Subject: Radio-driven tracked carrier, 60 a year

We build unmanned machines for fire brigades and industrial inspection. We want one heavy-load rubber track chassis, driven by radio, as the base for our fire monitors, masts and load beds. We expect to take 60 a year.

It carries 500 kg, with the load's centre up to 300 mm above the deck. Our payloads bolt down with eight M8 screws on a 195 mm circle. It runs on 48 V, which our chargers supply, with 6 kW of drive power, and should last half an hour at full power. Laden, it must reach 3 km/h, turn on the spot, climb a 30 degree ramp a few metres at a time, and stay parked there. Empty, it should get over a 320 mm step.

To fit our trailers and doorways it may be at most 2,100 mm long, 1,450 wide and 700 high, and weigh 620 kg without payload. We cross lawns and rubble, so please keep the mean ground pressure under 30 kPa laden and leave 100 mm clear under the belly. It works outdoors in rain and dust, to IP54, at up to 35 °C.

We lift it empty with a plain four-leg sling. Crews will step on whatever covers the tracks. A stop button must halt it without relying on software. Our own fitters service it with ordinary tools.

This is a middle-priced product: it must last, but it isn't a showpiece. The maker is a typical special-vehicle works. It has machining, casting and moulding subcontractors, plate, bar and tube work, welding, painting and electronics assembly, and the usual trade suppliers of drives, running gear and controls. Its press brake takes folds up to about 1.2 m.

Please send us a design with your check against these points.

---

**What the ramp, the turn and the ground ask**

1. **Loads.** The parts add up to about 557 kg by estimate, so the laden mass is 1,057 kg.
   - Ramp: with track drag at 8% of weight, each sprocket needs 1,057 x 9.81 x (0.5 + 0.07) / 2 x 0.124 m = about 366 N m.
   - Turn on the spot, friction 0.7: 0.7 x 10,369 N x 1.172 m / 4 / 0.96 m = 2.2 kN a track. With drag that is about 326 N m.
   - Wheels: 10,369 N / 12 = 864 N a wheel pair.

2. **Footprint.** The end road wheels stand 1,172 apart and the tracks 960 apart, a ratio of 1.22, so it runs straight and still turns. The tracks are 180 wide: 10,369 N / (2 x 1.172 x 0.18 m²) = 25 kPa. A 130 track would give 34 and fail.

**Getting 3 kW to each sprocket inside a 690 hull**

3. **Motors lie lengthwise.** A motor in line with its sprocket is simpler. But motor, brake and encoder are 257 long, and only 333 lies between the drive's doubler plate and the hull's middle. That leaves 76 for the reducer. At the full 1,450 width it would be 152, with both encoders meeting in the middle, out of reach. So each motor drives a right-angle 40:1 hypoid gearbox, and the drivers sit between the motors.

4. **Torque and speed.** 3,000 W at 3,000 rpm is 9.55 N m; x 40 x 0.9 gives about 345 N m rated, 690 peak. 75 rpm x 13 teeth x 60 mm is 3.5 km/h. The 23 N m spring-applied brake holds 23 x 40 = 920 N m, against 321 needed to park on the ramp.

5. **Track pull stays off the gearbox.** The 45 mm 42CrMo4 shaft has its own two 6209 bearings, 60 apart, in a flanged aluminium housing. Peak pull is 690 / 0.124 = 5.6 kN, plus 1.75 kN of track preload. The outer bearing sees 7.3 x 134.5 / 60 = 16 kN, under its static rating of about 20. An 8 mm doubler and an upright rib spread this into belly and deck.

**Rubble under a 500 kg load**

6. **Sprung arms, not fixed wheels.** On a stone, one fixed wheel pair could carry a whole side, 5 kN. Instead, six trailing arms a side give each wheel about 40 mm of rise, or about 30 laden. Each has a coil-over damper with a buffer. The springs are 72 N/mm, and 116 at the end wheels, which the track also pulls on. Twin wheels run outside the track's guide teeth, with the arm between them.

7. **Track frames that unbolt.** Two 5 mm S355 carrier plates, 50.8 apart, hold arms, dampers and rollers. Three outriggers a side meet the hull at pads with four M10 screws and a dowel each.

8. **Tension.** A nut on an M16 bolt pushes a spring guide, a 92 N/mm recoil spring and the idler's yoke. Set to 60 long, the spring gives 92 x 19 = 1.75 kN. The idler slides 60 back for changing the track and, at that setting, 15 forward for wear.

**A dry box that carries, lifts and meets steps**

9. **Welded hull.** A tube frame would still need a floor, sides and deck to keep water out, and every panel joint would need a seal. A box of 4 mm S235 does both jobs, with three gasketed hatches. All its folds run across, 682 long, within the brake's reach.

10. **Payload seat.** A 12 mm ring under the deck takes the eight screws, between two cross tubes. The front tube, a 40 x 40 x 3, also stands on a bulkhead. The rear one has its worst load on the ramp: 2.0 kN of weight and 2.45 kN x 0.3 m / 0.288 m = 2.6 kN of tipping. 4.6 x 682 / 4 = 784 N m, which would put about 165 MPa on a 40 x 40 x 3, without help from the deck. A 2 g jolt would double that, and such a tube would then rely on the deck that it is welded to. The rear tube is therefore a 60 x 40 x 3 on edge: 2 x 784 N m / 8.5 cm³ = about 185 MPa, under the 235 of S235.

11. **Nose.** The idler's axis is at 310 and the bow is cut back to stay behind the tracks up to 330. The skirts' lower edges rise to 360 at their front corners, which keeps them about 16 behind the tracks at a step of 320. With the corners at 327 they would stand about 16 ahead and touch it first.

12. **Lifting eyes.** On a stiff hull only two legs of a four-leg sling are sure to bear. DIN 580 rates M20 eyes at 860 kg for a pull at 45 degrees, so two of them carry the empty chassis. Shims turn each ring into the plane of its leg.

13. **Track covers.** Their 2 mm sheet stands on three 20 mm ribs a side, whose heels bear on the hull. The long creases exceed the brake, so they are welded corners.

**Power, stopping and heat**

14. **Supply.** A 51.2 V, 105 Ah pack sits low in the middle bay. It feeds a 200 A fuse, an isolator, a contactor and two drivers set to 95 A each. The stop button works a safety relay, which cuts the contactor and brake coils with one channel and the drivers' enable with the other.

15. **Cooling.** Two fans, rated 185 m³/h each, are taken to move 180 in all through filtered louvres. At 140 A, 7.2 kW goes in and 5.4 kW reaches the sprockets: 1,800 W / (1.2 x 1,005 x 0.05) = 30 K of rise, if the air takes all the losses.

16. **Cables.** Power runs along the right wall and signals along the left, through tied grommets. No cable crosses a moving joint.

**Making 60 a year**

- Hull, covers, carriers and arms: laser-cut and folded plate, welded, then painted. This needs no dies or moulds, but asks for flat blanks and straight folds.
- Accurate bores and pad holes: machined after welding. The three pads of a side are drilled through one jig.
- Wheels and rollers: turned from 6061 bar; one profile serves road and idler wheels.
- Axles and pins: C45 bar. Sprocket: 450 HB wear steel, laser-cut.
- Bought: tracks, dampers, bearings, motors, gearboxes, brakes, battery, drivers and switchgear.

**Assembly and service**

1. Weld, machine and paint; set the rivet nuts.
2. Build the track frames with yokes, arms, dampers and rollers.
3. Fit the side louvres, while their nuts can still be reached. Lower the gearboxes through the rear hatch, push in the shaft housings from outside, and add motors and sprockets.
4. Bolt on the track frames, run the idlers back, fit the tracks and tension them.
5. Fit fans, power plate, controls and cables, then the battery with its clamps and fuses.
6. Fit covers, hatches and eyes.

The battery lifts out through the middle hatch. The shaft seal is changed from outside, and a 24 spanner reaches the tension nut from under the skirt.

**Check against the brief**

The model below doesn't yet have the longer rear that I ask for under the step here; it can't be released until that is in.

- Payload 500 kg on eight M8: met at rest and on the ramp; 2 g jolts are to be tested. With the chassis' own centre estimated at 300 high, the laden centre on the ramp stays about 240 ahead of the rear wheel.
- 48 V, 6 kW: met, 2 x 3 kW. Whether your chargers suit the 51.2 V LiFePO4 pack and its 30 A socket is still to be asked. Half an hour at full power: met by the charge, 0.9 x 105 Ah / 140 A = 40 minutes; not yet shown for heat.
- 3 km/h: met, 3.5. Turn on the spot: met at friction 0.7. With the rear wheels moved back by the full 223 and the 590 kg estimated below, it takes 0.7 x 10,693 N x 1.395 m / 4 / 0.96 m = 2.7 kN a track, with drag about 390 N m: 13% over rated, but well within the 690 peak. How long the motors stand that is to be tested.
- 30 degree ramp: met for short climbs. It takes 6% over rated torque, or 10% at 590 kg; motor heating and grip are to be tested. The rear dampers may touch their buffers. Parking: met by the brakes, 920 against 321 N m; the tracks' grip, a friction of tan 30° = 0.58, is to be tested as well.
- 320 step: missed. I estimate that the chassis tips back above about 240 empty and 140 laden. The short wheelbase is the price of easy turning. The rear wheels, sprockets and stern must move back, by a length to be worked out within the 223 still free of the allowed 2,100, which makes turning harder. Whether the treads then grip an edge 10 above the idler's axis is to be tested. The control board carries a tilt sensor, which is to end any climb, empty or laden, before the chassis tips, and then let it only back down. Its angle has to be worked out with the longer rear: above the ramp's 30 degrees, and well below the 45 or so at which the laden chassis tips now, with its centre 564 ahead of the rear wheel and 554 high. How slowly a step must be taken, so that the swing doesn't carry the chassis on, is to be tested.
- Size: met, about 1,877 x 1,298 x 609 over tracks, hoods, skirts and eyes, and at most 2,100 long once the rear has moved back.
- Mass under 620 kg: to be weighed. It is about 557 by the sum of parts. By estimate, the full 223 of extra hull, covers, carriers and track adds 33, which makes about 590.
- Ground pressure: met, 25 kPa. Clearance: met, 127 under the drain plugs, about 8 less laden.
- IP54 and 35 °C: to be tested. The air may reach 35 + 30 = 65 °C, so the power that motors and drivers can give in it must first be worked out from their makers' ratings.
- Sling, empty: met, with its legs within 45 degrees of upright.
- Stepping on the covers: to be tested. 981 N at the outer edge, 215 beyond the haunch, puts 211 N m on a rib's 20 x 18 section. A rib 6 thick would see 651 MPa alone and rely on the top sheet; at 20 it sees 651 x 6 / 20 = 195 MPa, under the 355 of S355, for 7 kg more in all. What the test must show is the sheet between the ribs, and the 400 or more of it ahead of the front one.
- Stop without software: met. Service with ordinary tools: met, except that the pressed-in bearings need a press. That stays open until you tell us whether your fitters have one.
- Built to last: not shown; the life of bearings, welds and tracks has to be worked out.
- Middle price: not costed; parts and labour must be priced for 60 a year before release.

design.py (build123d, millimetres) builds the pieces and their assembly, and ends with product, the parts list, where each made piece names the folder of its shop programs. Its other words: bodies: what moves as one, the first standing still; joins: how the copies of a body hold; joints: a tree, each at 0 in the pose drawn; flexible: thin and springy; stops: copies that meet at the end of a range; loops: pins that close a linkage; couples: gears, screws, belts and cables; followers: pushed along until they touch; rolls: how it runs on the floor; springs: their two ends; cables: drawn only; order: each copy with the way it comes from, and how far; show: about six seconds of the product at work; along: threaded on before the wire is fixed; carries: the load of its use; yearly: how many are made in a year; spec: the ratings, loads, sizes and flows of such a product; drives: what moves each axis; tools: tool points with their payload. Part 1 of 4:

FILE: design.py
"""Radio-driven rubber track chassis, 500 kg payload. x forward, y to the left, z up."""

import math
from collections import defaultdict

from build123d import *


# Hull
HULL_Y, PLATE, BEND_R = 345, 4, 5
INSIDE_Y = HULL_Y - PLATE
DECK_Z, KNEE_X, SLOPE_ANGLE, SLOPE_L, NOSE_H = 537, 450, 14, 478, 78
STERN_X = -890
BELLY_Z, BELLY_X, STERN_Z, BELLY_SEAM_X = 140, (-800, 640), 210, 500
THROAT = (755, 330)
FLOOR_Z = BELLY_Z + PLATE
TUBE, TUBE_WALL, REAR_TUBE_H = 40, 3, 60  # cross frames under the deck; the rear one stands on edge
CROSS_FRAME_X = (-310, -22)
EYE_X, EYE_Y = (-850, 428), 321
EYE_D, EYE_PITCH, EYE_L = 20, 2.5, 30  # lifting eyes DIN 580 M20
EYE_RING, EYE_BAR, EYE_H, EYE_COLLAR = 72, 16, 71, 40  # large enough for two of the four to carry the empty chassis
EYE_HOLE, EYE_TAP_DEPTH, EYE_SHIM_T = 21, 29, 1
HOOK_X = -115  # the crane's hook stands over the centre of mass
BULKHEAD_X, BULKHEAD_T, GUSSET_X = (-22, 412), 2, -480
GROMMET_Y, GROMMET_Z, GROMMET_HOLE, SLEEVE_R, SLEEVE_L = 314, 455, 35, 15.5, 14
TURRET_X, TURRET_PCD, TURRET_T = -160, 195, 12
DRAINS, DRAIN_BOSS = ((-760, 0), (460, 0)), (40, 12)
AERIAL_X, AERIAL_D, AERIAL_H, AERIAL_HOLE = -815, 13, 24, 6.6
FAN_Y, FAN_Z, OUTLET_AT = 80, 288, (-608, 315)  # air comes in at the stern and leaves beside the motors, under the pods
FAN, FAN_T, FAN_FLANGE, FAN_HUB, VENT_D, VENT_HOLES = 120, 38, 5, 54, 115.6, 105  # the 120 fan
LOUVRE, LOUVRE_T, LOUVRE_H = 128, 3, 16
# Closed-end rivet nuts by thread: hole, head, head height, start and end of the thread and length under the head
RIVET_NUTS = {4: (6, 6.9, 0.5, 3.7, 8.2, 14), 5: (7, 10, 1, 5.3, 10.8, 16), 6: (9, 9.9, 0.6, 4.9, 11.4, 17)}
BONDED_SEALS = {8: (8.7, 14, 1), 10: (10.7, 16, 1.5), 16: (16.7, 24, 1.5)}  # steel ring and rubber lip are drawn as one

# Hatches: rear edge, length
HATCH_W, HATCH_T, STIFFENER_T = 672, 2.5, 1.5
GASKET_T, HATCH_GAP = 1.5, RIVET_NUTS[5][2]  # closed-cell foam, squeezed a third when the hatch sits on the rivet nuts' heads
HATCH_X, HATCH_L = (-730, -10), 400
BOW_HATCH_X, BOW_HATCH_L = 8, 360  # down the slope from the knee
HATCH_EDGE, HATCH_LAP, HATCH_SCREWS = 15, 30, (5, 7)
HANDLE_Y, HANDLE_L, HANDLE_H, HANDLE_GRIP, HANDLE_HOLES = 286, 170, 42, 80, (152, 13)

# Hoods and bracket on the nose, measured down the slope
NOSE_SHEET, HOOD_Y, HOOD_H, HOOD_X, HOOD_TAB_X, HOOD_FOOT = 2, (186, 336), 60, 403, 372, 30
HOOD_SCREWS = ((415, 169), (464, 169), (385, 315))
LAMP_SCREW_X = (HOOD_X + 20, HOOD_X + 34)
BRACKET_W, BRACKET_H, BRACKET_X, BRACKET_FOOT = 56, 34, 397, 30
BRACKET_SCREWS = [(x, y) for x in (412, 460) for y in (-45, 45)]

# Pods, given for the left side
POD_T, POD_Z, POD_Y, POD_LEAN = 2, 492, 623, 5
POD_FALL = 0.8  # the flange drops so much a millimetre outward
POD_REAR_X, POD_BREAK_X, POD_CORNER_X, POD_TIP = (-880, -845), 575, 833, (908, 372, 345)
POD_SCREW_X, POD_SCREW_W = [*(-846 + 189 * k for k in range(7)), 425], (20, 51)
NOSE_SCREW_X = [33 + 106 * k for k in range(5)]
RAIL_T, RAIL_FROM = 8, 8
RIB_X, RIB_T, RIB_DEPTH, RIB_HAUNCH_Y = (-831, -225, 400), 20, 18, 400
SAW_X, SAW_PITCH, SAW_PEAKS, SAW_Z, SAW_RISE, SAW_WIDTH, SAW_T = -592, 280, 5, 230, 76, 53, 3
SAW_REAR, SAW_FRONT_Z, NOTCH = ((-925, 323), (-900, 359)), 360, (48, 26)  # the front keeps the skirt behind the track at a step of 320

# Track and running gear; offsets across are from the track's middle
TRACK_Y, TRACK_W, TRACK_PITCH, TRACK_LINKS = 480, 180, 60, 63
BAND_T, CORD_DEPTH, TREAD_H, GUIDE_H = 22, 10, 16, 20
WHEEL_X, WHEEL_D = (-700, -440, -235, 15, 220, 472), 140
WHEEL_Z = TREAD_H + BAND_T + WHEEL_D / 2
WHEEL_GAP, WHEEL_W, WHEEL_WEB, WHEEL_BOSS = 43, 40, 14, 2
HUB_D, HUB_HALF, HUB_SHOULDER = 64, 41, 26
WHEEL_BEARING, ROLLER_BEARING, DRIVE_BEARING = (25, 52, 15), (20, 47, 20.6), (45, 85, 19)  # 6205, 3204, 6209
SEAT_TIGHT = 0.02  # bearings' outer rings are pressed in
AXLE_HALF, AXLE_SEAT_D, NUT_D = 76, 20, 12
ARM_L, ARM_ANGLE, ARM_T, ARM_RING_R = 125, 25, 10, 38
ARM_EYE = (-78, 40)  # from the pivot, along and above the arm
PIN_D, PIN_FLAT, BOSS_D, BOSS_HALF, BUSH = 25, 11, 42, 21.5, (32, 20, 39, 3.5)
CARRIER_GAP, CARRIER_T, LOBE_R = 25.4, 5, 27
CARRIER_OUT = CARRIER_GAP + CARRIER_T
DAMPER_L, DAMPER_BUMP, DAMPER_DROOP, DAMPER_LEAN = 200, 28, 7, (25, 30, 30, 30, -10, 18)
SPRING_SEATS = (30, 184)
# Springs: outside diameter, wire, active coils, free and fitted length
SPRING = (45, 7.5, 8.5, 163.5, SPRING_SEATS[1] - SPRING_SEATS[0])  # 72 N/mm
END_SPRING = (48, 9, 9.7, 164, SPRING[4])  # 116 N/mm: the first and the last wheel carry the track's pull as well
RECOIL_SPRING = (46, 7, 4.5, 79, 60)  # 92 N/mm: at this length the track has 1.05 kN empty, and keeps 0.7 kN laden
ROLLER_D, ROLLER_SEAT, ROLLER_AXLE_HALF = 100, 48, 85
RETURN_X = (-225, 290)
IDLER_X, IDLER_Z, IDLER_D, IDLER_SLIDE = 668, 310, 170, (-60, 30)
RECOIL = (-6, 15)  # the idler's travel on its spring
ADJUST = tuple(x - RECOIL[1] for x in IDLER_SLIDE)  # the tension nut's travel
YOKE_Z, YOKE_H, YOKE_T, YOKE_L, YOKE_RING_R, YOKE_SEAT_D = 250, 60, 10, 268, 40, 60
CROSS_X, CROSS_T, CROSS_H, CROSS_HALF, CROSS_PIN = 444, 15, 40, 55, (6, 30)
CHEEK, SLIDE_PLAY = (160, 19, 10), 0.4
GUIDE_FLANGE, GUIDE_D, GUIDE_STEM_D, GUIDE_GROOVE = (56, 4), 30, 22, (21, 1.3)
STUD_D, STUD_PITCH, STUD_L, STUD_NUT_H = 16, 2, 140, 14.8
TENSION_T, TENSION_H = 12, 50
CHEEK_X = IDLER_X + IDLER_SLIDE[0] - YOKE_RING_R - CHEEK[0] / 2  # the upper cheeks end the yoke's way back
GUIDE_X = CROSS_X - RECOIL_SPRING[4] - GUIDE_FLANGE[1]  # where the tension nut bears on the spring guide
TENSION_X = GUIDE_X - STUD_NUT_H + ADJUST[0]  # front face of the plate that holds the tension bolt
SPACER_T, SPACER_H, SPACER_TAB = 6, 30, 16
SPACERS = [(GUIDE_X + GUIDE_FLANGE[1] + ADJUST[1] + SPACER_T / 2, YOKE_Z - 40), (583, 225),  # the first ends the spring guide's way forward
           *((x, 322) for x in (-540, -280, -80, 170)), *((x, 200) for x in (-540, -280, 170))]
OUTRIGGER = (40, 60, 4)
OUTRIGGERS = ((GUSSET_X, 265, 0), (BULKHEAD_X[0], 265, 0), (378, 335, 90))  # x, z and turn: the front one lies flat over the tensioner
FOOT, FOOT_BOLTS, PAD_T, FOOT_T, DOWEL = (76, 136), (36, 96), 12, 10, (8, 20)
OUTRIGGER_Y = (HULL_Y + PAD_T + FOOT_T, TRACK_Y + CARRIER_OUT + 6)

# Drive; y as on the left side
SPROCKET_X, SPROCKET_Z, SPROCKET_TEETH, SPROCKET_T, TOOTH_H, SPROCKET_PCD, SPROCKET_PILOT = -796, 315, 13, 20, 17, 112, 64
SPROCKET_R = SPROCKET_TEETH * TRACK_PITCH / (2 * math.pi) - CORD_DEPTH
SHAFT_D, SHAFT_Y, KEY, KEY_Y = 45, (225, 486), (14, 9, 56), (262, 452)
KEY_FLOOR, KEY_ROOF = 17, 26.3  # keyways to DIN 6885, from the axis
DOUBLER, DOUBLER_T, DRIVE_RIB, END_PLATE_T = (180, 220), 8, (46, 6), 8
GEARBOX_Y = INSIDE_Y - DOUBLER_T
HOUSING_Y, HOUSING_D, HOUSING_FLANGE, HOUSING_PCD = (GEARBOX_Y - 3, 431), 105, (170, 15), 135
BEARING_Y, SEAL_Y, SEAL, DRIVE_GROOVE = (336, 396), 422, (60, 90, 8), (88.5, 3.15)
SHAFT_GROOVE = (42.5, BEARING_Y[0] - 1.85, BEARING_Y[0])  # DIN 471: diameter, from, to; its circlip keeps the inner bearing on its shoulder
SPROCKET_HUB_Y, SPROCKET_HUB_D = (BEARING_Y[1] + DRIVE_BEARING[2], TRACK_Y + 8), 72
RATIO, MOTOR_Y, MOTOR_OFFSET, MOTOR_L = 40, 235, 150, 185
MOTOR_SQUARE, MOTOR_SPIGOT, MOTOR_PCD = 130, 110, 145  # the 130 servo flange
BRAKE_L, BRAKE_PCD, READER_PLATE_T, READER_SCREWS = 48.4, 112, 4, ((37.9, -14), (37.9, 14))

# Electrics
BATTERY_X, BATTERY, MAT_T, TRAY_T, CLAMP_Y, TIE_X, BOSS_H = 190, (260, 520, 220), 4, 2, 170, 150, 20
TRAY_WINDOW, CLAMP_T = (170, 410), 2
BATTERY_TOP = FLOOR_Z + TRAY_T + MAT_T + BATTERY[2]
SPREADER_X, SPREADER = -530, (330, 300, 8)
SPREADER_Z = FLOOR_Z + SPREADER[2]
SPREADER_STUDS = [(x, y) for x in (-682, -378) for y in (-135, 135)]
DRIVER_X, DRIVER_Y, DRIVER_HOLES, DRIVER_POSTS, POST_H = -480, 74, (160, 126), (-70, -40, -5, 25, 55), 66
CONTACTOR_X, CONTACTOR_POSTS, CONTACTOR_HOLES = -625, 16, 76
FUSE_X, FUSE_POSTS, FUSE_HOLES, FUSE_H = 250, 30, 96, 34  # on the battery's right clamp bar
CHARGE_FUSE_X, CHARGE_FUSE_SOCKETS, CHARGE_FUSE_HOLES, CHARGE_FUSE_H = 110, 14, 66, 34  # beside it
FEED_FUSE_AT, FEED_FUSE_SOCKETS, FEED_FUSE_HOLES, FEED_FUSE_H = (-650, 95), 9, 52, 26
BAR_W, BAR_T, LUG_T, POWER_D, PHASE_D = 20, 4, 3, 11, 8
PANEL_SEAL_T, PANEL_GAP = 1.5, 1.2  # free and squeezed
STERN_HOLES = {"stop": (100, 440, 22.3), "reset": (35, 440, 22.3), "isolator": (-40, 400, 52.3), "charge": (-120, 440, 24.3)}
SHELF_X, SHELF_Z, SHELF_L, SHELF_T, CLINCH = 610, 300, 200, 2, {3: (4.2, 6.3, 1.5), 4: (5.4, 7.9, 2)}
BOARD_AT, BOARD, BOARD_HOLES, STANDOFF_H = (620, 120), (150, 110, 1.6), [(x, y) for x in (-69, 0, 69) for y in (-49, 49)], 10
CONVERTER_AT, CONVERTER_HOLES, CONVERTER_SOCKET = (620, -110), (60, 126), 38
RECEIVER_AT, RECEIVER_HOLES, RECEIVER_SOCKET = (685, 0), 58, 13
RELAY_AT, RELAY_HOLES, RELAY_H, RELAY_SOCKETS = (665, 245), 98, 60, {"board": -26, "reset": 0, "stop": 26}
PLUGS = {"supply": (-30, -46), "radio": (40, -46), "fans": (-66, -22), "relay": (66, 15), "can": (-66, 22), "contactor": (-48, 46),
         "right brake": (-20, 46), "left brake": (20, 46), "pack": (48, 46)}  # on the control board

UP = (Align.CENTER, Align.CENTER, Align.MIN)
DOWN = (Align.CENTER, Align.CENTER, Align.MAX)
SIDES = {-1: "right", 1: "left"}
DECK = Pos(0, 0, DECK_Z)
SLOPE = Pos(KNEE_X, 0, DECK_Z) * Rot(0, SLOPE_ANGLE, 0)


# ---------------------------------------------------------------- geometry
def polar(r, angle):
    return Vector(r * math.cos(math.radians(angle)), r * math.sin(math.radians(angle)))


def grid(dx, dy):
    return [(x * dx / 2, y * dy / 2) for x in (-1, 1) for y in (-1, 1)]


def circle_of(pcd, count, start=0):
    return [polar(pcd / 2, start + 360 * k / count) for k in range(count)]


def on_slope(along, above=0):
    p = (SLOPE * Pos(along, 0, above)).position
    return p.X, p.Z


def headings(circles):
    """For a line drawn anticlockwise round circles (x, y, r; r < 0 is a hollow): its direction as it leaves each."""
    return [math.degrees(math.atan2(b[1] - a[1], b[0] - a[0]) + math.asin((a[2] - b[2]) / math.dist(a[:2], b[:2]))) for a, b in zip(circles, circles[1:] + circles[:1])]


def wrap(circles):
    """That line as edges: an arc and a tangent for each circle."""
    ways, edges = headings(circles), []
    touch = lambda c, way: Vector(c[:2]) + polar(c[2], way - 90)
    for k, c in enumerate(circles):
        sweep = (ways[k] - ways[k - 1]) % 360 - 360 * (c[2] < 0)
        edges.append(Edge.make_three_point_arc(*(touch(c, ways[k - 1] + sweep * f) for f in (0, 0.5, 1))))
        edges.append(Edge.make_line(touch(c, ways[k]), touch(circles[(k + 1) % len(circles)], ways[k])))
    return edges


def wrapped(circles, grow=0):
    return Face(Wire(wrap([(x, y, r + grow) for x, y, r in circles])))


def rounded(corners):
    """A polygon through corners (x, y) or (x, y, radius)."""
    face = Face(Wire.make_polygon([c[:2] for c in corners]))
    for x, y, r in (c for c in corners if len(c) == 3):
        face = face.fillet_2d(r, [face.vertices().sort_by_distance((x, y, 0))[0]])
    return face if face.normal_at().Z > 0 else -face


def bent(points, t, r):
    """Section of a folded sheet: one face runs through points, the metal lies on its left, r is the inside radius."""
    p = [Vector(q) for q in points]
    left = [Vector(0, 0, 1).cross(b - a).normalized() for a, b in zip(p, p[1:])]
    near, far = [points[0]], [tuple(p[0] + left[0] * t)[:2]]
    for q, a, b in zip(p[1:], left, left[1:]):
        inside, outside = (r + t, r) if a.cross(b).Z > 0 else (r, r + t)
        near.append((q.X, q.Y, inside))
        far.append((*tuple(q + (a + b) * (t / (1 + a.dot(b))))[:2], outside))
    return rounded([*near, points[-1], tuple(p[-1] + left[-1] * t)[:2], *far[::-1]])


def meet(a, b, c):
    """The point that three planes share."""
    n = [p.z_dir for p in (a, b, c)]
    return sum((n[k - 2].cross(n[k - 1]) * p.origin.dot(n[k]) for k, p in enumerate((a, b, c))), Vector()) / n[0].dot(n[1].cross(n[2]))


def folded(first, second, t, r):
    """Two flat facets and the bend between them. Each is (plane, corners), from one end of the fold round to the other; the metal lies behind the planes."""
    fold = Axis(first[1][0], first[1][-1] - first[1][0])
    angle = first[0].z_dir.get_angle(second[0].z_dir)
    back, starts, spans = (r + t) * math.tan(math.radians(angle / 2)), [], []
    for plane, corners in (first, second):
        away = plane.z_dir.cross(fold.direction)
        away *= math.copysign(1, away.dot(corners[1] - corners[0]))
        starts.append(fold.position + away * back)
        spans.append([(a + (b - a) * (back / away.dot(b - a)) - fold.position).dot(fold.direction) for a, b in (corners[:2], corners[:-3:-1])])
    span = (max(s[0] for s in spans), min(s[1] for s in spans))
    lines = [[start + fold.direction * s for s in span] for start in starts]
    flats = [Solid.extrude(Face(Wire.make_polygon([a, *corners[1:-1], b])), plane.z_dir * -t) for (plane, corners), (a, b) in zip((first, second), lines)]
    (a, b), n = lines[0], first[0].z_dir
    bend = Solid.revolve(Face(Wire.make_polygon([a, b, b - n * t, a - n * t])), angle, Axis(a - n * (r + t), n.cross(second[0].z_dir)))
    return flats[0].fuse(bend, flats[1]).clean()


def at_x(x):
    return Plane.YZ.offset(x)


def at_y(y):
    return Plane((0, y, 0), z_dir=(0, 1, 0))


def at_z(z):
    return Plane.XY.offset(z)


def lerp(a, b, x):
    return a[1] + (b[1] - a[1]) * (x - a[0]) / (b[0] - a[0])


# The hull's corners, seen from the side
NOSE_TOP, NOSE_LOW = on_slope(SLOPE_L), on_slope(SLOPE_L, -NOSE_H)

# The pod's facets
FLANGE = Plane((0, HULL_Y, DECK_Z), x_dir=(1, 0, 0), z_dir=(0, POD_FALL, 1))
NOSE_FLANGE = Plane((KNEE_X, HULL_Y, DECK_Z), x_dir=SLOPE.x_axis.direction, z_dir=(math.tan(math.radians(SLOPE_ANGLE)), POD_FALL, 1))
POD_TOP = at_z(POD_Z)
POD_NOSE = Plane((POD_BREAK_X, POD_Y, POD_Z), z_dir=(0.22, -0.07, 1))
POD_SIDE = Plane((0, POD_Y, POD_Z), x_dir=(-1, 0, 0), z_dir=(0, *tuple(polar(1, POD_LEAN))[:2]))
POD_FRONT = Plane(meet(POD_NOSE, POD_SIDE, at_x(POD_CORNER_X)), z_dir=(1, 0.28, -0.12))
SAW_PEAK_X = [SAW_X + SAW_PITCH * k for k in range(SAW_PEAKS)]
SAW_TIP_X = [SAW_X + SAW_PITCH * (k - 0.5) for k in range(SAW_PEAKS + 1)]
POD_SCREWS = [FLANGE.location * Pos(x, w) for x in POD_SCREW_X for w in POD_SCREW_W] + [NOSE_FLANGE.location * Pos(x, POD_SCREW_W[0]) for x in NOSE_SCREW_X]

# The suspension, seen from the side as (x, z)
PIVOTS = [Vector(x, WHEEL_Z) + polar(ARM_L, ARM_ANGLE) for x in WHEEL_X]
LOWER_EYES = [p + Vector(ARM_EYE).rotate(Axis.Z, ARM_ANGLE) for p in PIVOTS]
UPPER_EYES = [e + polar(DAMPER_L, 90 - lean) for e, lean in zip(LOWER_EYES, DAMPER_LEAN)]


def arm_swing(k, stroke):
    """Degrees that arm k rises when its damper is pressed in by stroke."""
    a, b = (LOWER_EYES[k] - PIVOTS[k]).length, (UPPER_EYES[k] - PIVOTS[k]).length
    corner = lambda c: math.degrees(math.acos((a * a + b * b - c * c) / (2 * a * b)))
    return corner(DAMPER_L) - corner(DAMPER_L - stroke)


# What the track's inner face runs on
TRACK_WHEELS = [(SPROCKET_X, SPROCKET_Z, SPROCKET_R), (WHEEL_X[0], WHEEL_Z, WHEEL_D / 2), (WHEEL_X[-1], WHEEL_Z, WHEEL_D / 2),
                (PIVOTS[-1].X, PIVOTS[-1].Y, ROLLER_D / 2), (IDLER_X, IDLER_Z, IDLER_D / 2)]
TOP_RUN = wrap(TRACK_WHEELS)[-1]
TOP_HEADING = headings(TRACK_WHEELS)[-1]
RETURN_ROLLERS = [Vector(x, lerp(tuple(TOP_RUN @ 0), tuple(TOP_RUN @ 1), x)) + polar(ROLLER_D / 2, TOP_HEADING + 90) for x in RETURN_X]


# ---------------------------------------------------------------- hull
def hatch_screws(length):
    """Round a hatch's edge, from its middle."""
    nx, ny = HATCH_SCREWS
    return [((length - 2 * HATCH_EDGE) * (i / (nx - 1) - 0.5), (HATCH_W - 2 * HATCH_EDGE) * (j / (ny - 1) - 0.5))
            for i in range(nx) for j in range(ny) if i in (0, nx - 1) or j in (0, ny - 1)]


HATCHES = [*((DECK * Pos(x + HATCH_L / 2, 0), HATCH_L) for x in HATCH_X), (SLOPE * Pos(BOW_HATCH_X + BOW_HATCH_L / 2, 0), BOW_HATCH_L)]
HATCH_SCREW_PLACES = [place * Pos(*p) for place, length in HATCHES for p in hatch_screws(length)]
NOSE_SCREW_PLACES = [SLOPE * Pos(x, s * y) for s in SIDES for x, y in HOOD_SCREWS] + [SLOPE * Pos(*p) for p in BRACKET_SCREWS]
EYE_PLACES = [DECK * Pos(x, s * EYE_Y) for x in EYE_X for s in SIDES]
EYE_TURNS = [math.degrees(math.atan(p.position.Y / (p.position.X - HOOK_X))) for p in EYE_PLACES]  # each ring lies in the plane of its sling leg
TURRET_HOLES = circle_of(TURRET_PCD, 8)
PAYLOAD_PLACES = [DECK * Pos(TURRET_X, 0) * Pos(p) for p in TURRET_HOLES]
HANDLE_SCREWS = [(x, s * HANDLE_Y + y) for s in SIDES for x, y in grid(*HANDLE_HOLES)]
HOUSING_HOLES = circle_of(HOUSING_PCD, 6)
STERN = Plane((STERN_X, 0, 0), x_dir=(0, -1, 0), z_dir=(-1, 0, 0))
AERIAL_PLACE = DECK * Pos(AERIAL_X, 0)
INLETS = [STERN.location * Pos(s * FAN_Y, FAN_Z) for s in SIDES]
VENT_SCREWS = grid(VENT_HOLES, VENT_HOLES)
DOWEL_AT = (0, FOOT_BOLTS[1] / 2)


def make_hull_side():
    r = BEND_R + PLATE
    with BuildPart() as side:
        with BuildSketch(Plane.XZ):
            add(rounded([(STERN_X, DECK_Z), (STERN_X, STERN_Z, r), (BELLY_X[0], BELLY_Z, r), (BELLY_X[1], BELLY_Z, r), (*THROAT, BEND_R),
                         (*NOSE_LOW, r), NOSE_TOP, (KNEE_X, DECK_Z, r)]))
            with Locations((SPROCKET_X, SPROCKET_Z)):  # for the drive housing
                Circle(HOUSING_D / 2 + 0.25, mode=Mode.SUBTRACT)
                with Locations(HOUSING_HOLES):
                    Circle(5.5, mode=Mode.SUBTRACT)
            with Locations(OUTLET_AT):
                Circle(VENT_D / 2, mode=Mode.SUBTRACT)
                with Locations(VENT_SCREWS):
                    Circle(2.25, mode=Mode.SUBTRACT)
            with Locations([(x, z) for x, z, _ in OUTRIGGERS]):  # they place the frame pads, and let tap and reamer run out
                with Locations(*grid(*FOOT_BOLTS), DOWEL_AT):
                    Circle(6.5, mode=Mode.SUBTRACT)
        extrude(amount=PLATE / 2, both=True)
    return side.part


def make_deck():
    with BuildPart() as deck:
        with BuildSketch(Plane.XZ):
            add(bent([NOSE_TOP, (KNEE_X, DECK_Z), (STERN_X, DECK_Z)], PLATE, BEND_R))
        extrude(amount=INSIDE_Y, both=True)
        for place, length in HATCHES:
            with BuildSketch(Plane(place)):
                RectangleRounded(length - 2 * HATCH_LAP, HATCH_W - 2 * HATCH_LAP, 10)
            extrude(amount=-PLATE, mode=Mode.SUBTRACT)
        for places, d in ((HATCH_SCREW_PLACES, RIVET_NUTS[5][0]), (NOSE_SCREW_PLACES, RIVET_NUTS[6][0]), (EYE_PLACES, EYE_HOLE), (PAYLOAD_PLACES, 8.5), ([AERIAL_PLACE], AERIAL_HOLE)):
            with Locations(places):
                Hole(d / 2, PLATE + 1)
    return deck.part


def make_bow_plate():
    with BuildPart() as bow:
        with BuildSketch(Plane.XZ):
            add(bent([(BELLY_SEAM_X, BELLY_Z), (BELLY_X[1], BELLY_Z), THROAT, NOSE_LOW, on_slope(SLOPE_L, -PLATE)], PLATE, BEND_R))
        extrude(amount=INSIDE_Y, both=True)
    return bow.part


def make_belly_plate():  # with the stern
    with BuildPart() as belly:
        with BuildSketch(Plane.XZ):
            add(bent([(STERN_X, DECK_Z - PLATE), (STERN_X, STERN_Z), (BELLY_X[0], BELLY_Z), (BELLY_SEAM_X, BELLY_Z)], PLATE, BEND_R))
        extrude(amount=INSIDE_Y, both=True)
        for y, z, d in STERN_HOLES.values():
            with Locations(STERN.location * Pos(-y, z)):
                Hole(d / 2, PLATE + 1)
        with Locations(INLETS):
            Hole(VENT_D / 2, PLATE + 1)
            with Locations(VENT_SCREWS):
                Hole(2.25, PLATE + 1)
        with Locations([(x, y, FLOOR_Z) for x, y in DRAINS]):
            Hole(DRAIN_BOSS[0] / 2 + 0.2, PLATE + 1)
    return belly.part


def make_drain_boss():  # flush with the floor, tapped M16 x 1.5
    return ring(16, *DRAIN_BOSS)


def make_bulkhead():
    top = DECK_Z - PLATE - TUBE
    with BuildPart() as bulkhead:
        with BuildSketch(Plane.YZ) as sheet:
            with Locations((0, (FLOOR_Z + top) / 2)):
                Rectangle(2 * INSIDE_Y, top - FLOOR_Z)
            chamfer(sheet.vertices().group_by(Axis.Y)[0], 15)  # lets water run to the drains
            with Locations([(s * GROMMET_Y, GROMMET_Z) for s in SIDES]):
                Circle(GROMMET_HOLE / 2, mode=Mode.SUBTRACT)
        extrude(amount=BULKHEAD_T / 2, both=True)
    return bulkhead.part


def make_gusset():  # stiffens the side behind the rear outrigger and carries the cables
    top, waist, head = DECK_Z - PLATE, INSIDE_Y - 36, GROMMET_Y - 27
    with BuildPart() as gusset:
        with BuildSketch(Plane.YZ):
            add(rounded([(165, FLOOR_Z), (INSIDE_Y - 12, FLOOR_Z), (INSIDE_Y, FLOOR_Z + 12), (INSIDE_Y, top), (waist + 5, top), (head, GROMMET_Z + 20, 20),
                         (head, GROMMET_Z - 20, 20), (waist, 395, 20), (waist, 235, 40), (165, FLOOR_Z + 20)]))
            with Locations((GROMMET_Y, GROMMET_Z)):
                Circle(GROMMET_HOLE / 2, mode=Mode.SUBTRACT)
        extrude(amount=PLATE / 2, both=True)
    return gusset.part


def box_tube(w, h, wall, length, vent=False):
    with BuildPart() as tube:
        with BuildSketch():
            RectangleRounded(w, h, 1.5 * wall)
            RectangleRounded(w - 2 * wall, h - 2 * wall, 0.5 * wall, mode=Mode.SUBTRACT)
        extrude(amount=length)
        if vent:  # lets the air out when its ends are welded shut
            with Locations(Location((w / 2, 0, length / 2), (0, 90, 0))):
                Hole(2, wall + 1)
    return tube.part


def make_cross_frame():
    return box_tube(TUBE, TUBE, TUBE_WALL, 2 * INSIDE_Y, vent=True)


def make_rear_frame():  # carries the payload's tipping on the ramp without a bulkhead under it
    return box_tube(TUBE, REAR_TUBE_H, TUBE_WALL, 2 * INSIDE_Y, vent=True)


def make_eye_frame():  # lies between two lifting blocks
    return box_tube(TUBE, TUBE, TUBE_WALL, 2 * EYE_Y - TUBE, vent=True)


def make_lifting_block():
    with BuildPart() as block:
        Box(TUBE, TUBE, TUBE, align=DOWN)
        Hole(EYE_D / 2, EYE_TAP_DEPTH)  # M20, blind, so that no water gets in
    return block.part


def make_turret_ring():  # takes the payload's screws under the deck
    with BuildPart() as ring:
        with BuildSketch():
            Circle(TURRET_PCD / 2 + 17)
            Circle(TURRET_PCD / 2 - 17, mode=Mode.SUBTRACT)
        extrude(amount=-TURRET_T)
        with Locations(TURRET_HOLES):
            Hole(4)  # M8
    return ring.part


def make_doubler():  # spans from the stern to the drive rib
    with BuildPart() as doubler:
        with BuildSketch():
            RectangleRounded(*DOUBLER, 20)
            Circle(HOUSING_D / 2 + 0.25, mode=Mode.SUBTRACT)
            with Locations(HOUSING_HOLES):
                Circle(5.5, mode=Mode.SUBTRACT)
        extrude(amount=DOUBLER_T)
    return doubler.part


def make_drive_rib():  # takes the sprocket's overhung pull from the doubler to belly and deck
    top = DECK_Z - PLATE
    with BuildPart() as rib:
        with BuildSketch(Plane.YZ) as sheet:
            with Locations((INSIDE_Y, FLOOR_Z)):
                Rectangle(DRIVE_RIB[0], top - FLOOR_Z, align=(Align.MAX, Align.MIN))
            chamfer(sheet.vertices().group_by(Axis.X)[-1], 10)  # clears the hull's seams
        extrude(amount=DRIVE_RIB[1] / 2, both=True)
    return rib.part


def foot_plate(t, hole, dowel_hole):
    """Its holes are made after welding, through one jig for the three plates of a side."""
    with BuildPart() as plate:
        with BuildSketch():
            RectangleRounded(*FOOT, 10)
        extrude(amount=t)
        with Locations(grid(*FOOT_BOLTS)):
            Hole(hole / 2)
        with Locations(DOWEL_AT):
            Hole(dowel_hole / 2)
    return plate.part


def make_frame_pad():  # tapped M10
    return foot_plate(PAD_T, 10, DOWEL[0])


def rail(x0, x1, width, holes, bays=()):
    """bays: the screws between which the outer edge is cut back."""
    with BuildPart() as bar:
        with BuildSketch():
            with Locations(((x0 + x1) / 2, (RAIL_FROM + width) / 2)):
                Rectangle(x1 - x0, width - RAIL_FROM)
            for a, b in zip(bays, bays[1:]):
                with Locations(((a + b) / 2, width)):
                    RectangleRounded(b - a - 44, 2 * (width - 26), 15, mode=Mode.SUBTRACT)
        extrude(amount=RAIL_T / 2, both=True)
        with Locations(holes):
            Hole(4)  # M8
    return bar.part


def make_pod_rail():
    return rail(POD_REAR_X[0] + 10, KNEE_X - 6, 64, [(x, w) for x in POD_SCREW_X for w in POD_SCREW_W], POD_SCREW_X)


def make_nose_rail():
    return rail(14, NOSE_SCREW_X[-1] + 12, 32, [(x, POD_SCREW_W[0]) for x in NOSE_SCREW_X])


# ---------------------------------------------------------------- hatches and nose fittings
def hatch(length):
    with BuildPart() as lid:
        with BuildSketch():
            RectangleRounded(length, HATCH_W, 5)
            with Locations(hatch_screws(length)):
                Circle(2.75, mode=Mode.SUBTRACT)
            with Locations(HANDLE_SCREWS):
                Circle(RIVET_NUTS[4][0] / 2, mode=Mode.SUBTRACT)
        extrude(amount=HATCH_T)
    return lid.part


def gasket(length):
    with BuildPart() as seal:
        with BuildSketch():
            RectangleRounded(length, HATCH_W, 5)
            RectangleRounded(length - 2 * HATCH_LAP, HATCH_W - 2 * HATCH_LAP, 10, mode=Mode.SUBTRACT)
            with Locations(hatch_screws(length)):
                Circle(RIVET_NUTS[5][1] / 2 + 0.5, mode=Mode.SUBTRACT)
        extrude(amount=GASKET_T)
    return seal.part


def stiffener(length):
    """The raised arrowhead on a hatch."""
    rear, half = 36 - length / 2, HATCH_W / 2 - 12
    with BuildPart() as plate:
        with BuildSketch():
            add(rounded([(rear, -half, 3), (length / 2 - 28, 0, 10), (rear, half, 3)]))
        extrude(amount=STIFFENER_T)
    return plate.part


def make_hatch():
    return hatch(HATCH_L)


def make_bow_hatch():
    return hatch(BOW_HATCH_L)


def make_hatch_gasket():
    return gasket(HATCH_L)


def make_bow_hatch_gasket():
    return gasket(BOW_HATCH_L)


def make_hatch_stiffener():
    return stiffener(HATCH_L)


def make_bow_hatch_stiffener():
    return stiffener(BOW_HATCH_L)


def hood(side):
    """Both feet point to the middle of the deck; the outer one runs on behind the hood."""
    inner, outer = HOOD_Y
    with BuildPart() as cover:
        with BuildSketch(at_x(HOOD_X)):
            add(bent([(outer - HOOD_FOOT - 4, 0), (outer, 0), (outer, HOOD_H), (inner, HOOD_H), (inner, NOSE_SHEET), (inner - HOOD_FOOT + 2, NOSE_SHEET)], NOSE_SHEET, 2))
        extrude(amount=SLOPE_L - HOOD_X)
        with BuildSketch():
            add(rounded([(HOOD_X, outer - HOOD_FOOT - 4), (HOOD_X, outer - 7), (HOOD_TAB_X, outer - 7, 3), (HOOD_TAB_X, outer - HOOD_FOOT - 4, 3)]))
        extrude(amount=NOSE_SHEET)
        with BuildSketch():
            with Locations(HOOD_SCREWS):
                SlotOverall(11, 6.6)
        extrude(amount=NOSE_SHEET, mode=Mode.SUBTRACT)
        with Locations([Location((x, outer, HOOD_H / 2), (90, 0, 0)) for x in LAMP_SCREW_X]):
            Hole(2.25)  # for a lamp's pivot and clamp screws
        if side < 0:
            mirror(about=Plane.XZ, mode=Mode.REPLACE)
    return cover.part


def make_left_hood():
    return hood(1)


def make_right_hood():
    return hood(-1)


def make_nose_bracket():
    half, foot, t = BRACKET_W / 2, BRACKET_W / 2 + BRACKET_FOOT, NOSE_SHEET
    with BuildPart() as bracket:
        with BuildSketch(at_x(BRACKET_X)):
            add(bent([(foot, t), (half, t), (half, BRACKET_H), (-half, BRACKET_H), (-half, t), (-foot, t)], t, 2))
        extrude(amount=SLOPE_L - 2 - BRACKET_X)
        with BuildSketch():
            with Locations(BRACKET_SCREWS):
                SlotOverall(11, 6.6)
            with Locations((SLOPE_L, 0)):
                RectangleRounded(24, 30, 5)
            with Locations((SLOPE_L - 34, -9), (SLOPE_L - 34, 9)):
                Circle(2.25)
        extrude(amount=BRACKET_H, mode=Mode.SUBTRACT)
        with BuildSketch(Plane.XZ):
            with Locations((SLOPE_L - 28, 20)):
                SlotOverall(22, 6)
        extrude(amount=half, both=True, mode=Mode.SUBTRACT)
    return bracket.part


# ---------------------------------------------------------------- pods
# The long creases are welded corners, as the brake is shorter than the pod
def pod_flange(side):
    edge, knee, rear, tip = at_y(HULL_Y + 1.6), at_x(KNEE_X), at_x(POD_REAR_X[0]), at_x(POD_TIP[0])
    main = [meet(FLANGE, edge, knee), meet(FLANGE, edge, rear), meet(FLANGE, POD_TOP, rear), meet(FLANGE, POD_TOP, knee)]
    front = [main[0], meet(NOSE_FLANGE, edge, tip), meet(NOSE_FLANGE, POD_NOSE, tip), meet(NOSE_FLANGE, POD_NOSE, POD_TOP), main[-1]]
    with BuildPart() as flange:
        add(folded((FLANGE, main), (NOSE_FLANGE, front), POD_T, 2))
        with Locations(POD_SCREWS):
            Hole(4.5, POD_T + 1)
        if side < 0:
            mirror(about=Plane.XZ, mode=Mode.REPLACE)
    return flange.part


def pod_top(side):
    fold = [meet(POD_TOP, POD_NOSE, p) for p in (NOSE_FLANGE, POD_SIDE)]
    main = [fold[0], meet(POD_TOP, FLANGE, NOSE_FLANGE), meet(POD_TOP, FLANGE, at_x(POD_REAR_X[0])), meet(POD_TOP, POD_SIDE, at_x(POD_REAR_X[1])), fold[1]]
    front = [fold[0], meet(POD_NOSE, NOSE_FLANGE, POD_FRONT), meet(POD_NOSE, POD_SIDE, POD_FRONT), fold[1]]
    with BuildPart() as top:
        add(folded((POD_TOP, main), (POD_NOSE, front), POD_T, 2))
        if side < 0:
            mirror(about=Plane.XZ, mode=Mode.REPLACE)
    return top.part


def on_side(x, z):
    return meet(POD_SIDE, at_x(x), at_z(z))


def pod_side(side):
    top, nose = POD_TOP.offset(-POD_T), POD_NOSE.offset(-POD_T)
    fold = [meet(POD_SIDE, POD_FRONT, p) for p in (nose, at_z(SAW_FRONT_Z))]
    notches = [(x + k * NOTCH[0], SAW_Z + NOTCH[1] * (k == 0)) for x in SAW_PEAK_X for k in (-1, 0, 1)]
    hem = [on_side(*p) for p in (*SAW_REAR[::-1], (SAW_TIP_X[0], SAW_Z), *notches, (SAW_TIP_X[-1], SAW_Z))]
    main = [fold[0], meet(POD_SIDE, top, nose), meet(POD_SIDE, top, at_x(POD_REAR_X[1])), *hem, fold[1]]
    front = [fold[0], meet(POD_FRONT, nose, at_y(POD_TIP[1] + 2)), meet(POD_FRONT, at_z(POD_TIP[2]), at_y(POD_TIP[1] + 2)), fold[1]]
    with BuildPart() as skirt:
        add(folded((POD_SIDE, main), (POD_FRONT, front), POD_T, 2))
        if side < 0:
            mirror(about=Plane.XZ, mode=Mode.REPLACE)
    return skirt.part


def make_left_pod_flange():
    return pod_flange(1)


def make_right_pod_flange():
    return pod_flange(-1)


def make_left_pod_top():
    return pod_top(1)


def make_right_pod_top():
    return pod_top(-1)


def make_left_pod_side():
    return pod_side(1)


def make_right_pod_side():
    return pod_side(-1)


def make_sawtooth_strip():
    end = meet(POD_SIDE, POD_FRONT, at_z(SAW_FRONT_Z)).X - 3
    teeth = sorted([(x, SAW_Z) for x in SAW_TIP_X] + [(x, SAW_Z + SAW_RISE) for x in SAW_PEAK_X])
    upper = [(x, z + SAW_WIDTH) for x, z in teeth[::-1]]
    outline = [SAW_REAR[0], *teeth, (end, SAW_FRONT_Z - 2), (end + 6, SAW_FRONT_Z + 44), (end - 2, SAW_FRONT_Z + 48), *upper, SAW_REAR[1]]
    with BuildPart() as strip:
        with BuildSketch():
            add(rounded([(*tuple(POD_SIDE.to_local_coords(on_side(*p)))[:2], 2) for p in outline]))
        extrude(amount=SAW_T / 2, both=True)
    return strip.part


def make_pod_rib():  # its heel bears on the hull's side when the pod is stood on; it keeps its depth under the crease
    top, low, heel = POD_Z - POD_T, SAW_Z + 60, HULL_Y + 0.5
    wall = lambda z: meet(POD_SIDE.offset(-POD_T), at_x(0), at_z(z)).Y
    with BuildPart() as rib:
        with BuildSketch(Plane.YZ):
            add(rounded([(RIB_HAUNCH_Y + 3, top), (RIB_HAUNCH_Y - 25, top - 6), (heel, top - 6, 3), (heel, top - 60, 3), (heel + 12, top - 60, 3), (RIB_HAUNCH_Y, top - RIB_DEPTH, 20),
                         (590, top - RIB_DEPTH, 15), (wall(low) - 14, low), (wall(low), low), (wall(top - 8), top - 8), (wall(top) - 8, top)]))
        extrude(amount=RIB_T / 2, both=True)
    return rib.part


# ---------------------------------------------------------------- track frames
OUTRIGGER_SCREWS = [(x + dx, z + dz) for x, z, _ in OUTRIGGERS for dx, dz in grid(*FOOT_BOLTS)]


def tensioner_window():
    """The tension plate's notch, the cross head's slot, and between them the way for a spanner from under the skirt."""
    back, end = TENSION_X - TENSION_T, CROSS_X + CROSS_T + IDLER_SLIDE[1]
    notch, slot, low, high = TENSION_H / 2 + 0.2, CROSS_H / 2 + 3, -50, 46
    foot, head = GUIDE_X + ADJUST[1] - 4, CHEEK_X - CHEEK[0] / 2 - 4
    return rounded([(back, -notch), (TENSION_X, -notch), (TENSION_X, low, 6), (foot, low, 6), (foot, -slot, 3), (end, -slot, 2), (end, slot, 2),
                    (head, slot, 3), (head, high, 6), (TENSION_X, high, 12), (TENSION_X, notch), (back, notch)])


def carrier(flats):
    """With flats, the pin holes are D-shaped and keep the pins from turning."""
    lower = []
    for k, p in enumerate(PIVOTS):  # the hollows stop the hubs once the buffers are squeezed; the rear arm is then 18 clear of the sprocket
        hub = p - polar(ARM_L, ARM_ANGLE - arm_swing(k, DAMPER_BUMP))
        lower += [(hub.X, hub.Y - 2, -HUB_D / 2 - 2), (p.X, p.Y, LOBE_R)]
    rear, front = [(p.X, p.Y, LOBE_R - 3) for p in RETURN_ROLLERS]
    hollow = lambda x: (x, 457, -100)
    eye = lambda k, r: (UPPER_EYES[k].X, UPPER_EYES[k].Y, r)
    nose = [(598, 260, 12), (IDLER_X + IDLER_SLIDE[0], IDLER_Z, -HUB_D / 2 - 4), eye(5, 16)]
    upper = [hollow(480), front, eye(4, 16), hollow(0), rear, hollow(-450), eye(0, 20)]
    tail = [(SPROCKET_X, SPROCKET_Z, -SPROCKET_R - TOOTH_H - 4), (lower[0][0] - 6, lower[0][1] + 42, 8)]
    with BuildPart() as plate:
        with BuildSketch(Plane.XZ):
            add(wrapped(lower + nose + upper + tail))
            with Locations((0, YOKE_Z)):
                add(tensioner_window(), mode=Mode.SUBTRACT)
            with Locations([(x, 256) for x in (-365, -250, -135, 80, 190)]):
                RectangleRounded(86, 76, 20, mode=Mode.SUBTRACT)
            with Locations([Location((x, z), turn) for x, z, turn in OUTRIGGERS]):
                RectangleRounded(OUTRIGGER[0] + 0.3, OUTRIGGER[1] + 0.3, 1.5 * OUTRIGGER[2], mode=Mode.SUBTRACT)
            with Locations(SPACERS):
                Rectangle(SPACER_T + 0.4, SPACER_TAB + 0.4, mode=Mode.SUBTRACT)
            with Locations(OUTRIGGER_SCREWS[:-4]):  # for the hex bit
                Circle(7, mode=Mode.SUBTRACT)
            with Locations([PIVOTS[k] + Vector(58, 16) for k in (0, 2, 4)]):
                Circle(5, mode=Mode.SUBTRACT)
            with Locations(UPPER_EYES):
                Circle(5.15, mode=Mode.SUBTRACT)
            with BuildSketch(mode=Mode.PRIVATE) as pin_hole:
                Circle(PIN_D / 2 + 0.1)
                if flats:
                    split(bisect_by=at_x(PIN_FLAT + 0.1), keep=Keep.BOTTOM)
            with Locations(PIVOTS + RETURN_ROLLERS):
                add(pin_hole.sketch, mode=Mode.SUBTRACT)
        extrude(amount=CARRIER_T / 2, both=True)
    return plate.part


def make_inner_carrier():
    return carrier(True)


def make_outer_carrier():
    return carrier(False)


def make_carrier_spacer():  # its shoulders set the gap between the carriers; its tabs are plug welded from outside
    with BuildPart() as spacer:
        with BuildSketch(Plane.YZ):
            Rectangle(2 * CARRIER_GAP, SPACER_H)
            Rectangle(2 * CARRIER_OUT - 3, SPACER_TAB)
        extrude(amount=SPACER_T / 2, both=True)
    return spacer.part


def make_fork_cheek():  # a yoke bar slides between two of them
    with BuildPart() as cheek:
        with BuildSketch():
            RectangleRounded(*CHEEK[:2], 5)
        extrude(amount=CHEEK[2])
    return cheek.part


def make_outrigger():
    return box_tube(*OUTRIGGER, OUTRIGGER_Y[1] - OUTRIGGER_Y[0])


def make_outrigger_foot():
    return foot_plate(FOOT_T, 11, DOWEL[0] + 0.2)


def make_tension_plate():  # bears on the ends of its notches in both carriers
    with BuildPart() as plate:
        Box(TENSION_H, 2 * CARRIER_OUT + 10, TENSION_T, align=DOWN)
        Hole(STUD_D / 2)  # M16
    return plate.part


def make_yoke_bar():  # from the idler's axis; the spring pushes on the line of the track's pull, below the axis
    r, middle = YOKE_RING_R, YOKE_Z - IDLER_Z
    low, high = middle - YOKE_H / 2, middle + YOKE_H / 2
    with BuildPart() as bar:
        with BuildSketch(Plane.XZ):
            add(rounded([(-YOKE_L, low, 5), (-r, low, 40), (r, -22, 30), (r, r, r - 2), (-r, r, r - 2), (-r, high, 5), (-YOKE_L, high, 5)]))
            Circle(YOKE_SEAT_D / 2 + 0.15, mode=Mode.SUBTRACT)
            with Locations((CROSS_X + CROSS_T - IDLER_X, middle)):
                Rectangle(CROSS_T + 0.5, CROSS_H + 0.4, align=(Align.MAX, Align.CENTER), mode=Mode.SUBTRACT)
        extrude(amount=YOKE_T / 2, both=True)
    return bar.part


CROSS_PIN_Y = HUB_HALF + CROSS_PIN[0] / 2 + 0.3


def make_cross_head():  # lies through both yoke bars, with a spring pin outside each
    with BuildPart() as head:
        with BuildSketch():
            RectangleRounded(CROSS_H, 2 * CROSS_HALF, 5)
        extrude(amount=CROSS_T)
        Hole(GUIDE_STEM_D / 2 + 0.25)
        with Locations([(0, s * CROSS_PIN_Y) for s in SIDES]):
            Hole(CROSS_PIN[0] / 2)
    return head.part


GUIDE_CLIP_X = CROSS_X + CROSS_T + RECOIL[1]

def make_spring_guide():  # slides on the tension bolt; its shoulder and its circlip end the recoil
    flange, seat, r, stem, bore = GUIDE_FLANGE[0] / 2, GUIDE_FLANGE[1], GUIDE_D / 2, GUIDE_STEM_D / 2, STUD_D / 2 + 0.25
    shoulder, clip, floor = CROSS_X + RECOIL[0] - GUIDE_X, GUIDE_CLIP_X - GUIDE_X, GUIDE_GROOVE[0] / 2
    return turned([(bore, 0), (flange - 0.5, 0), (flange, 0.5), (flange, seat), (r, seat), (r, shoulder), (stem, shoulder), (stem, clip), (floor, clip),
                   (floor, clip + GUIDE_GROOVE[1]), (stem, clip + GUIDE_GROOVE[1]), (stem, clip + 2.8), (stem - 0.5, clip + 3.3), (bore, clip + 3.3)])


# ---------------------------------------------------------------- arms, wheels and axles
def turned(profile):
    """A solid of revolution about z through (radius, z)."""
    with BuildPart() as part:
        with BuildSketch(Plane.XZ):
            add(rounded(profile))
        revolve(axis=Axis.Z)
    return part.part


def both_ends(half):
    return half + [(r, -z) for r, z in half[::-1]]


def threaded_end(z0, z1):
    """From a 20 seat that ends at z0: lead-in, relief and M12 thread to z1."""
    r, seat = NUT_D / 2, AXLE_SEAT_D / 2
    return [(seat - 0.5, z0), (r - 1.2, z0), (r - 1.2, z0 + 3), (r, z0 + 3), (r, z1 - 1.2), (r - 1.2, z1), (0, z1)]


def make_arm_plate():
    with BuildPart() as arm:
        with BuildSketch(Plane.XZ):
            add(wrapped([(-ARM_L, 0, ARM_RING_R), (0, 0, BOSS_D / 2 + 8), (ARM_EYE[0] + 28, ARM_EYE[1] + 1, -14), (*ARM_EYE, 12)]))
            for at, d in (((-ARM_L, 0), HUB_D + 0.3), ((0, 0), BOSS_D + 0.3), (ARM_EYE, 12), ((-52, -4), 14)):
                with Locations(at):
                    Circle(d / 2, mode=Mode.SUBTRACT)
        extrude(amount=ARM_T / 2, both=True)
    return arm.part


def make_pivot_boss():
    r, bore = BOSS_D / 2, BUSH[0] / 2
    return turned(both_ends([(r, BOSS_HALF - 1), (r - 1, BOSS_HALF), (bore + 0.8, BOSS_HALF), (bore, BOSS_HALF - 0.8)]))


def bearing_seats(d):
    r = (WHEEL_BEARING[1] - SEAT_TIGHT) / 2
    return [(d / 2, HUB_HALF - 1), (d / 2 - 1, HUB_HALF), (r + 0.8, HUB_HALF), (r, HUB_HALF - 0.8), (r, HUB_SHOULDER), (23, HUB_SHOULDER)]


def make_wheel_hub():
    return turned(both_ends(bearing_seats(HUB_D)))


def make_idler_hub():  # the yoke bars are welded against its shoulders
    shoulder = HUB_HALF - YOKE_T
    return turned(both_ends([(HUB_D / 2, shoulder), (YOKE_SEAT_D / 2, shoulder), *bearing_seats(YOKE_SEAT_D)]))


def make_wheel_axle():
    r, seat, end = WHEEL_BEARING[0] / 2 + 0.005, AXLE_SEAT_D / 2 - 0.02, WHEEL_GAP + WHEEL_WEB - 2.5
    half = [(15, HUB_SHOULDER), (r, HUB_SHOULDER), (r, HUB_HALF - 1.5), (r - 1, HUB_HALF - 0.5), (seat, HUB_HALF - 0.5), (seat, end - 0.5), *threaded_end(end, AXLE_HALF)]
    return turned(both_ends(half))


def dished_wheel(d):
    """z = 0 is the face toward the track's guide teeth."""
    r, bore = d / 2, AXLE_SEAT_D / 2
    return turned([(bore + 0.5, -WHEEL_BOSS), (16, -WHEEL_BOSS), (16, 0), (r - 3, 0), (r, 3), (r, WHEEL_W - 1.5), (r - 1.5, WHEEL_W), (r - 6, WHEEL_W), (r - 7, WHEEL_W - 1),
                   (r - 7, WHEEL_W - 14), (r - 11, WHEEL_W - 16), (r - 11, WHEEL_WEB + 3), (r - 14, WHEEL_WEB), (bore, WHEEL_WEB), (bore, 0.5 - WHEEL_BOSS)])


def make_road_wheel():
    return dished_wheel(WHEEL_D)


def make_idler_wheel():
    return dished_wheel(IDLER_D)


def make_roller():
    r, bore, seat = ROLLER_D / 2, (ROLLER_BEARING[1] - SEAT_TIGHT) / 2, ROLLER_SEAT - WHEEL_GAP
    floor = seat + ROLLER_BEARING[2]
    return turned([(bore + 0.8, 0), (r - 3, 0), (r, 3), (r, WHEEL_W - 1.5), (r - 1.5, WHEEL_W), (r - 6, WHEEL_W), (r - 7, WHEEL_W - 1), (r - 7, floor + 5), (r - 9, floor + 3),
                   (20, floor + 3), (20, floor), (bore, floor), (bore, seat), (49.5 / 2, seat), (49.5 / 2, seat - 1.85), (bore, seat - 1.85), (bore, 0.8)])


PIN_R, PIN_HEAD = PIN_D / 2 - 0.02, (16, CARRIER_OUT + 5)
PIN_GROOVE = (11.95, -CARRIER_OUT - 0.6, -CARRIER_OUT - 1.9)  # radius, from, to; the play takes up the welded frame's scatter


def flatted_pin(outer_end, inner_end):
    """A 25 pin with a collar outside the outer carrier, and a flat and a circlip groove at the inner one."""
    (head, top), (floor, a, b) = PIN_HEAD, PIN_GROOVE
    with BuildPart() as pin:
        add(turned([*outer_end, (head - 0.8, top), (head, top - 0.8), (head, CARRIER_OUT), (PIN_R, CARRIER_OUT), (PIN_R, a), (floor, a), (floor, b), (PIN_R, b), *inner_end]))
        with Locations((PIN_FLAT, 0, 1 - CARRIER_GAP)):
            Box(5, PIN_D, 30, align=(Align.MIN, Align.CENTER, Align.MAX), mode=Mode.SUBTRACT)
    return pin.part


def make_pivot_pin():
    end = -PIN_HEAD[1] - 1
    return flatted_pin([(0, PIN_HEAD[1])], [(PIN_R, end + 1), (PIN_R - 1, end), (0, end)])


def make_roller_axle():
    r, end = AXLE_SEAT_D / 2 - 0.005, ROLLER_SEAT + ROLLER_BEARING[2] - 2.5
    stub = [(PIN_R, ROLLER_SEAT - 0.5), (PIN_R - 0.5, ROLLER_SEAT), (r, ROLLER_SEAT), (r, end - 0.5), *threaded_end(end, ROLLER_AXLE_HALF)]
    return flatted_pin([*stub[::-1], (PIN_R, PIN_HEAD[1])], [(r, -z) for r, z in stub])


def coil(outside, wire, coils, free, fitted):
    return ring(outside - 2 * wire, outside, fitted)


def make_spring():
    return coil(*SPRING)


def make_end_spring():
    return coil(*END_SPRING)


def make_recoil_spring():
    return coil(*RECOIL_SPRING)


# ---------------------------------------------------------------- drive; z is the distance from the chassis' middle
def make_sprocket():
    root, tip = math.sqrt(SPROCKET_R**2 - 13**2), SPROCKET_R + TOOTH_H
    with BuildPart() as sprocket:
        with BuildSketch():
            Circle(SPROCKET_R)
            with PolarLocations(0, SPROCKET_TEETH):
                add(rounded([(root, -13), (tip, -5, 3), (tip, 5, 3), (root, 13)]))
            Circle(SPROCKET_PILOT / 2 + 0.2, mode=Mode.SUBTRACT)
            with Locations(circle_of(SPROCKET_PCD, 6)):
                Circle(7.25, mode=Mode.SUBTRACT)
            with Locations(circle_of(172, 6, 30)):
                Circle(15, mode=Mode.SUBTRACT)
        extrude(amount=SPROCKET_T / 2, both=True)
    return sprocket.part


def make_sprocket_hub():
    (z0, z1), face = SPROCKET_HUB_Y, TRACK_Y - SPROCKET_T / 2
    bore, neck, body, pilot = SHAFT_D / 2, SEAL[0] / 2, SPROCKET_HUB_D / 2, SPROCKET_PILOT / 2
    with BuildPart() as hub:
        add(turned([(bore + 1, z0), (neck - 1.5, z0), (neck, z0 + 3), (neck, HOUSING_Y[1] + 2), (body - 1, HOUSING_Y[1] + 2), (body, HOUSING_Y[1] + 3), (body, face - 18),
                    (body + 3, face - 15), (68, face - 15), (69, face - 14), (69, face - 1), (68, face), (pilot, face), (pilot, z1 - 1), (pilot - 1, z1), (bore, z1), (bore, z0 + 1)]))
        with Locations((0, 0, z0)):
            Box(KEY_ROOF, KEY[0], z1 - z0, align=(Align.MIN, Align.CENTER, Align.MIN), mode=Mode.SUBTRACT)
        with Locations(circle_of(SPROCKET_PCD, 6)):
            Hole(6, z1)  # M12
    return hub.part


def make_end_plate():
    return ring(13.5, SPROCKET_PILOT - 4, END_PLATE_T)


def make_output_shaft():  # its own bearings locate it; the gearbox's set screw is tightened last
    (z0, z1), slide, seat = SHAFT_Y, SHAFT_D / 2 - 0.015, SHAFT_D / 2 + 0.005
    a, b, width = BEARING_Y[0], BEARING_Y[1], DRIVE_BEARING[2]
    floor, clip = SHAFT_GROOVE[0] / 2, SHAFT_GROOVE[1]
    with BuildPart() as shaft:
        add(turned([(0, z0), (slide - 1.5, z0), (slide, z0 + 1.5), (slide, clip), (floor, clip), (floor, a), (slide, a), (seat, a + 1), (seat, a + width), (26, a + width),
                    (26, b), (seat, b), (seat, b + width - 1), (slide, b + width), (slide, z1 - 1.5), (slide - 1.5, z1), (6, z1), (6, z1 - 32), (0, z1 - 32)]))  # M12
        with BuildSketch(at_x(KEY_FLOOR)):
            with Locations([(0, z) for z in KEY_Y]):
                SlotOverall(KEY[2], KEY[0], rotation=90)
        extrude(amount=KEY[1], mode=Mode.SUBTRACT)
    return shaft.part


O_RING = (155, 3, 2.3)  # bore, cord, depth of its groove; it lies outside the screws


def make_drive_housing():
    """Each bearing is pressed in from its own end. The outer one locates the shaft, between shoulder and circlip; the seal is changed from outside."""
    (z0, z1), r, flange, bore = HOUSING_Y, HOUSING_D / 2, HOUSING_FLANGE[0] / 2, (DRIVE_BEARING[1] - SEAT_TIGHT) / 2
    back, clip, floor = HULL_Y + HOUSING_FLANGE[1], SPROCKET_HUB_Y[0], BEARING_Y[0] + DRIVE_BEARING[2] + 1
    seal, groove, waist = SEAL[1] / 2, DRIVE_GROOVE[0] / 2, 39
    with BuildPart() as housing:
        add(turned([(bore + 0.8, z0), (r - 1, z0), (r - 0.03, z0 + 1), (r - 0.03, HULL_Y), (flange - 1, HULL_Y), (flange, HULL_Y + 1), (flange, back - 1), (flange - 1, back), (r + 3, back),
                    (r, back + 3), (r, z1 - 3), (r - 3, z1), (seal + 1, z1), (seal, z1 - 1), (seal, SEAL_Y), (bore + 0.8, SEAL_Y), (bore, SEAL_Y - 0.8),
                    (bore, clip + DRIVE_GROOVE[1]), (groove, clip + DRIVE_GROOVE[1]), (groove, clip), (bore, clip), (bore, BEARING_Y[1]), (waist, BEARING_Y[1]),
                    (waist, floor), (bore, floor), (bore, z0 + 0.8)]))
        with BuildSketch(at_z(HULL_Y)):
            Circle(O_RING[0] / 2 + 3.7)
            Circle(O_RING[0] / 2 - 0.3, mode=Mode.SUBTRACT)
        extrude(amount=O_RING[2], mode=Mode.SUBTRACT)
        with Locations(HOUSING_HOLES):
            Hole(5.25, z1)
    return housing.part


def make_reader_plate():
    with BuildPart() as plate:
        with BuildSketch():
            add(wrapped([(p.X, p.Y, 9) for p in circle_of(BRAKE_PCD, 3, 60)]))
            with Locations((20, 0)):
                RectangleRounded(56, 44, 5)
            Circle(12, mode=Mode.SUBTRACT)
            with Locations(circle_of(BRAKE_PCD, 3, 60)):
                Circle(3.3, mode=Mode.SUBTRACT)
        extrude(amount=READER_PLATE_T)
        with Locations(READER_SCREWS):
            Hole(1.5)  # M3
    return plate.part


# ---------------------------------------------------------------- carriers for the electrics
def channel(width, height, t, length):
    with BuildPart() as part:
        with BuildSketch(Plane.YZ):
            add(bent([(-width / 2, height), (-width / 2, 0), (width / 2, 0), (width / 2, height)], t, t))
        extrude(amount=length / 2, both=True)
    return part.part
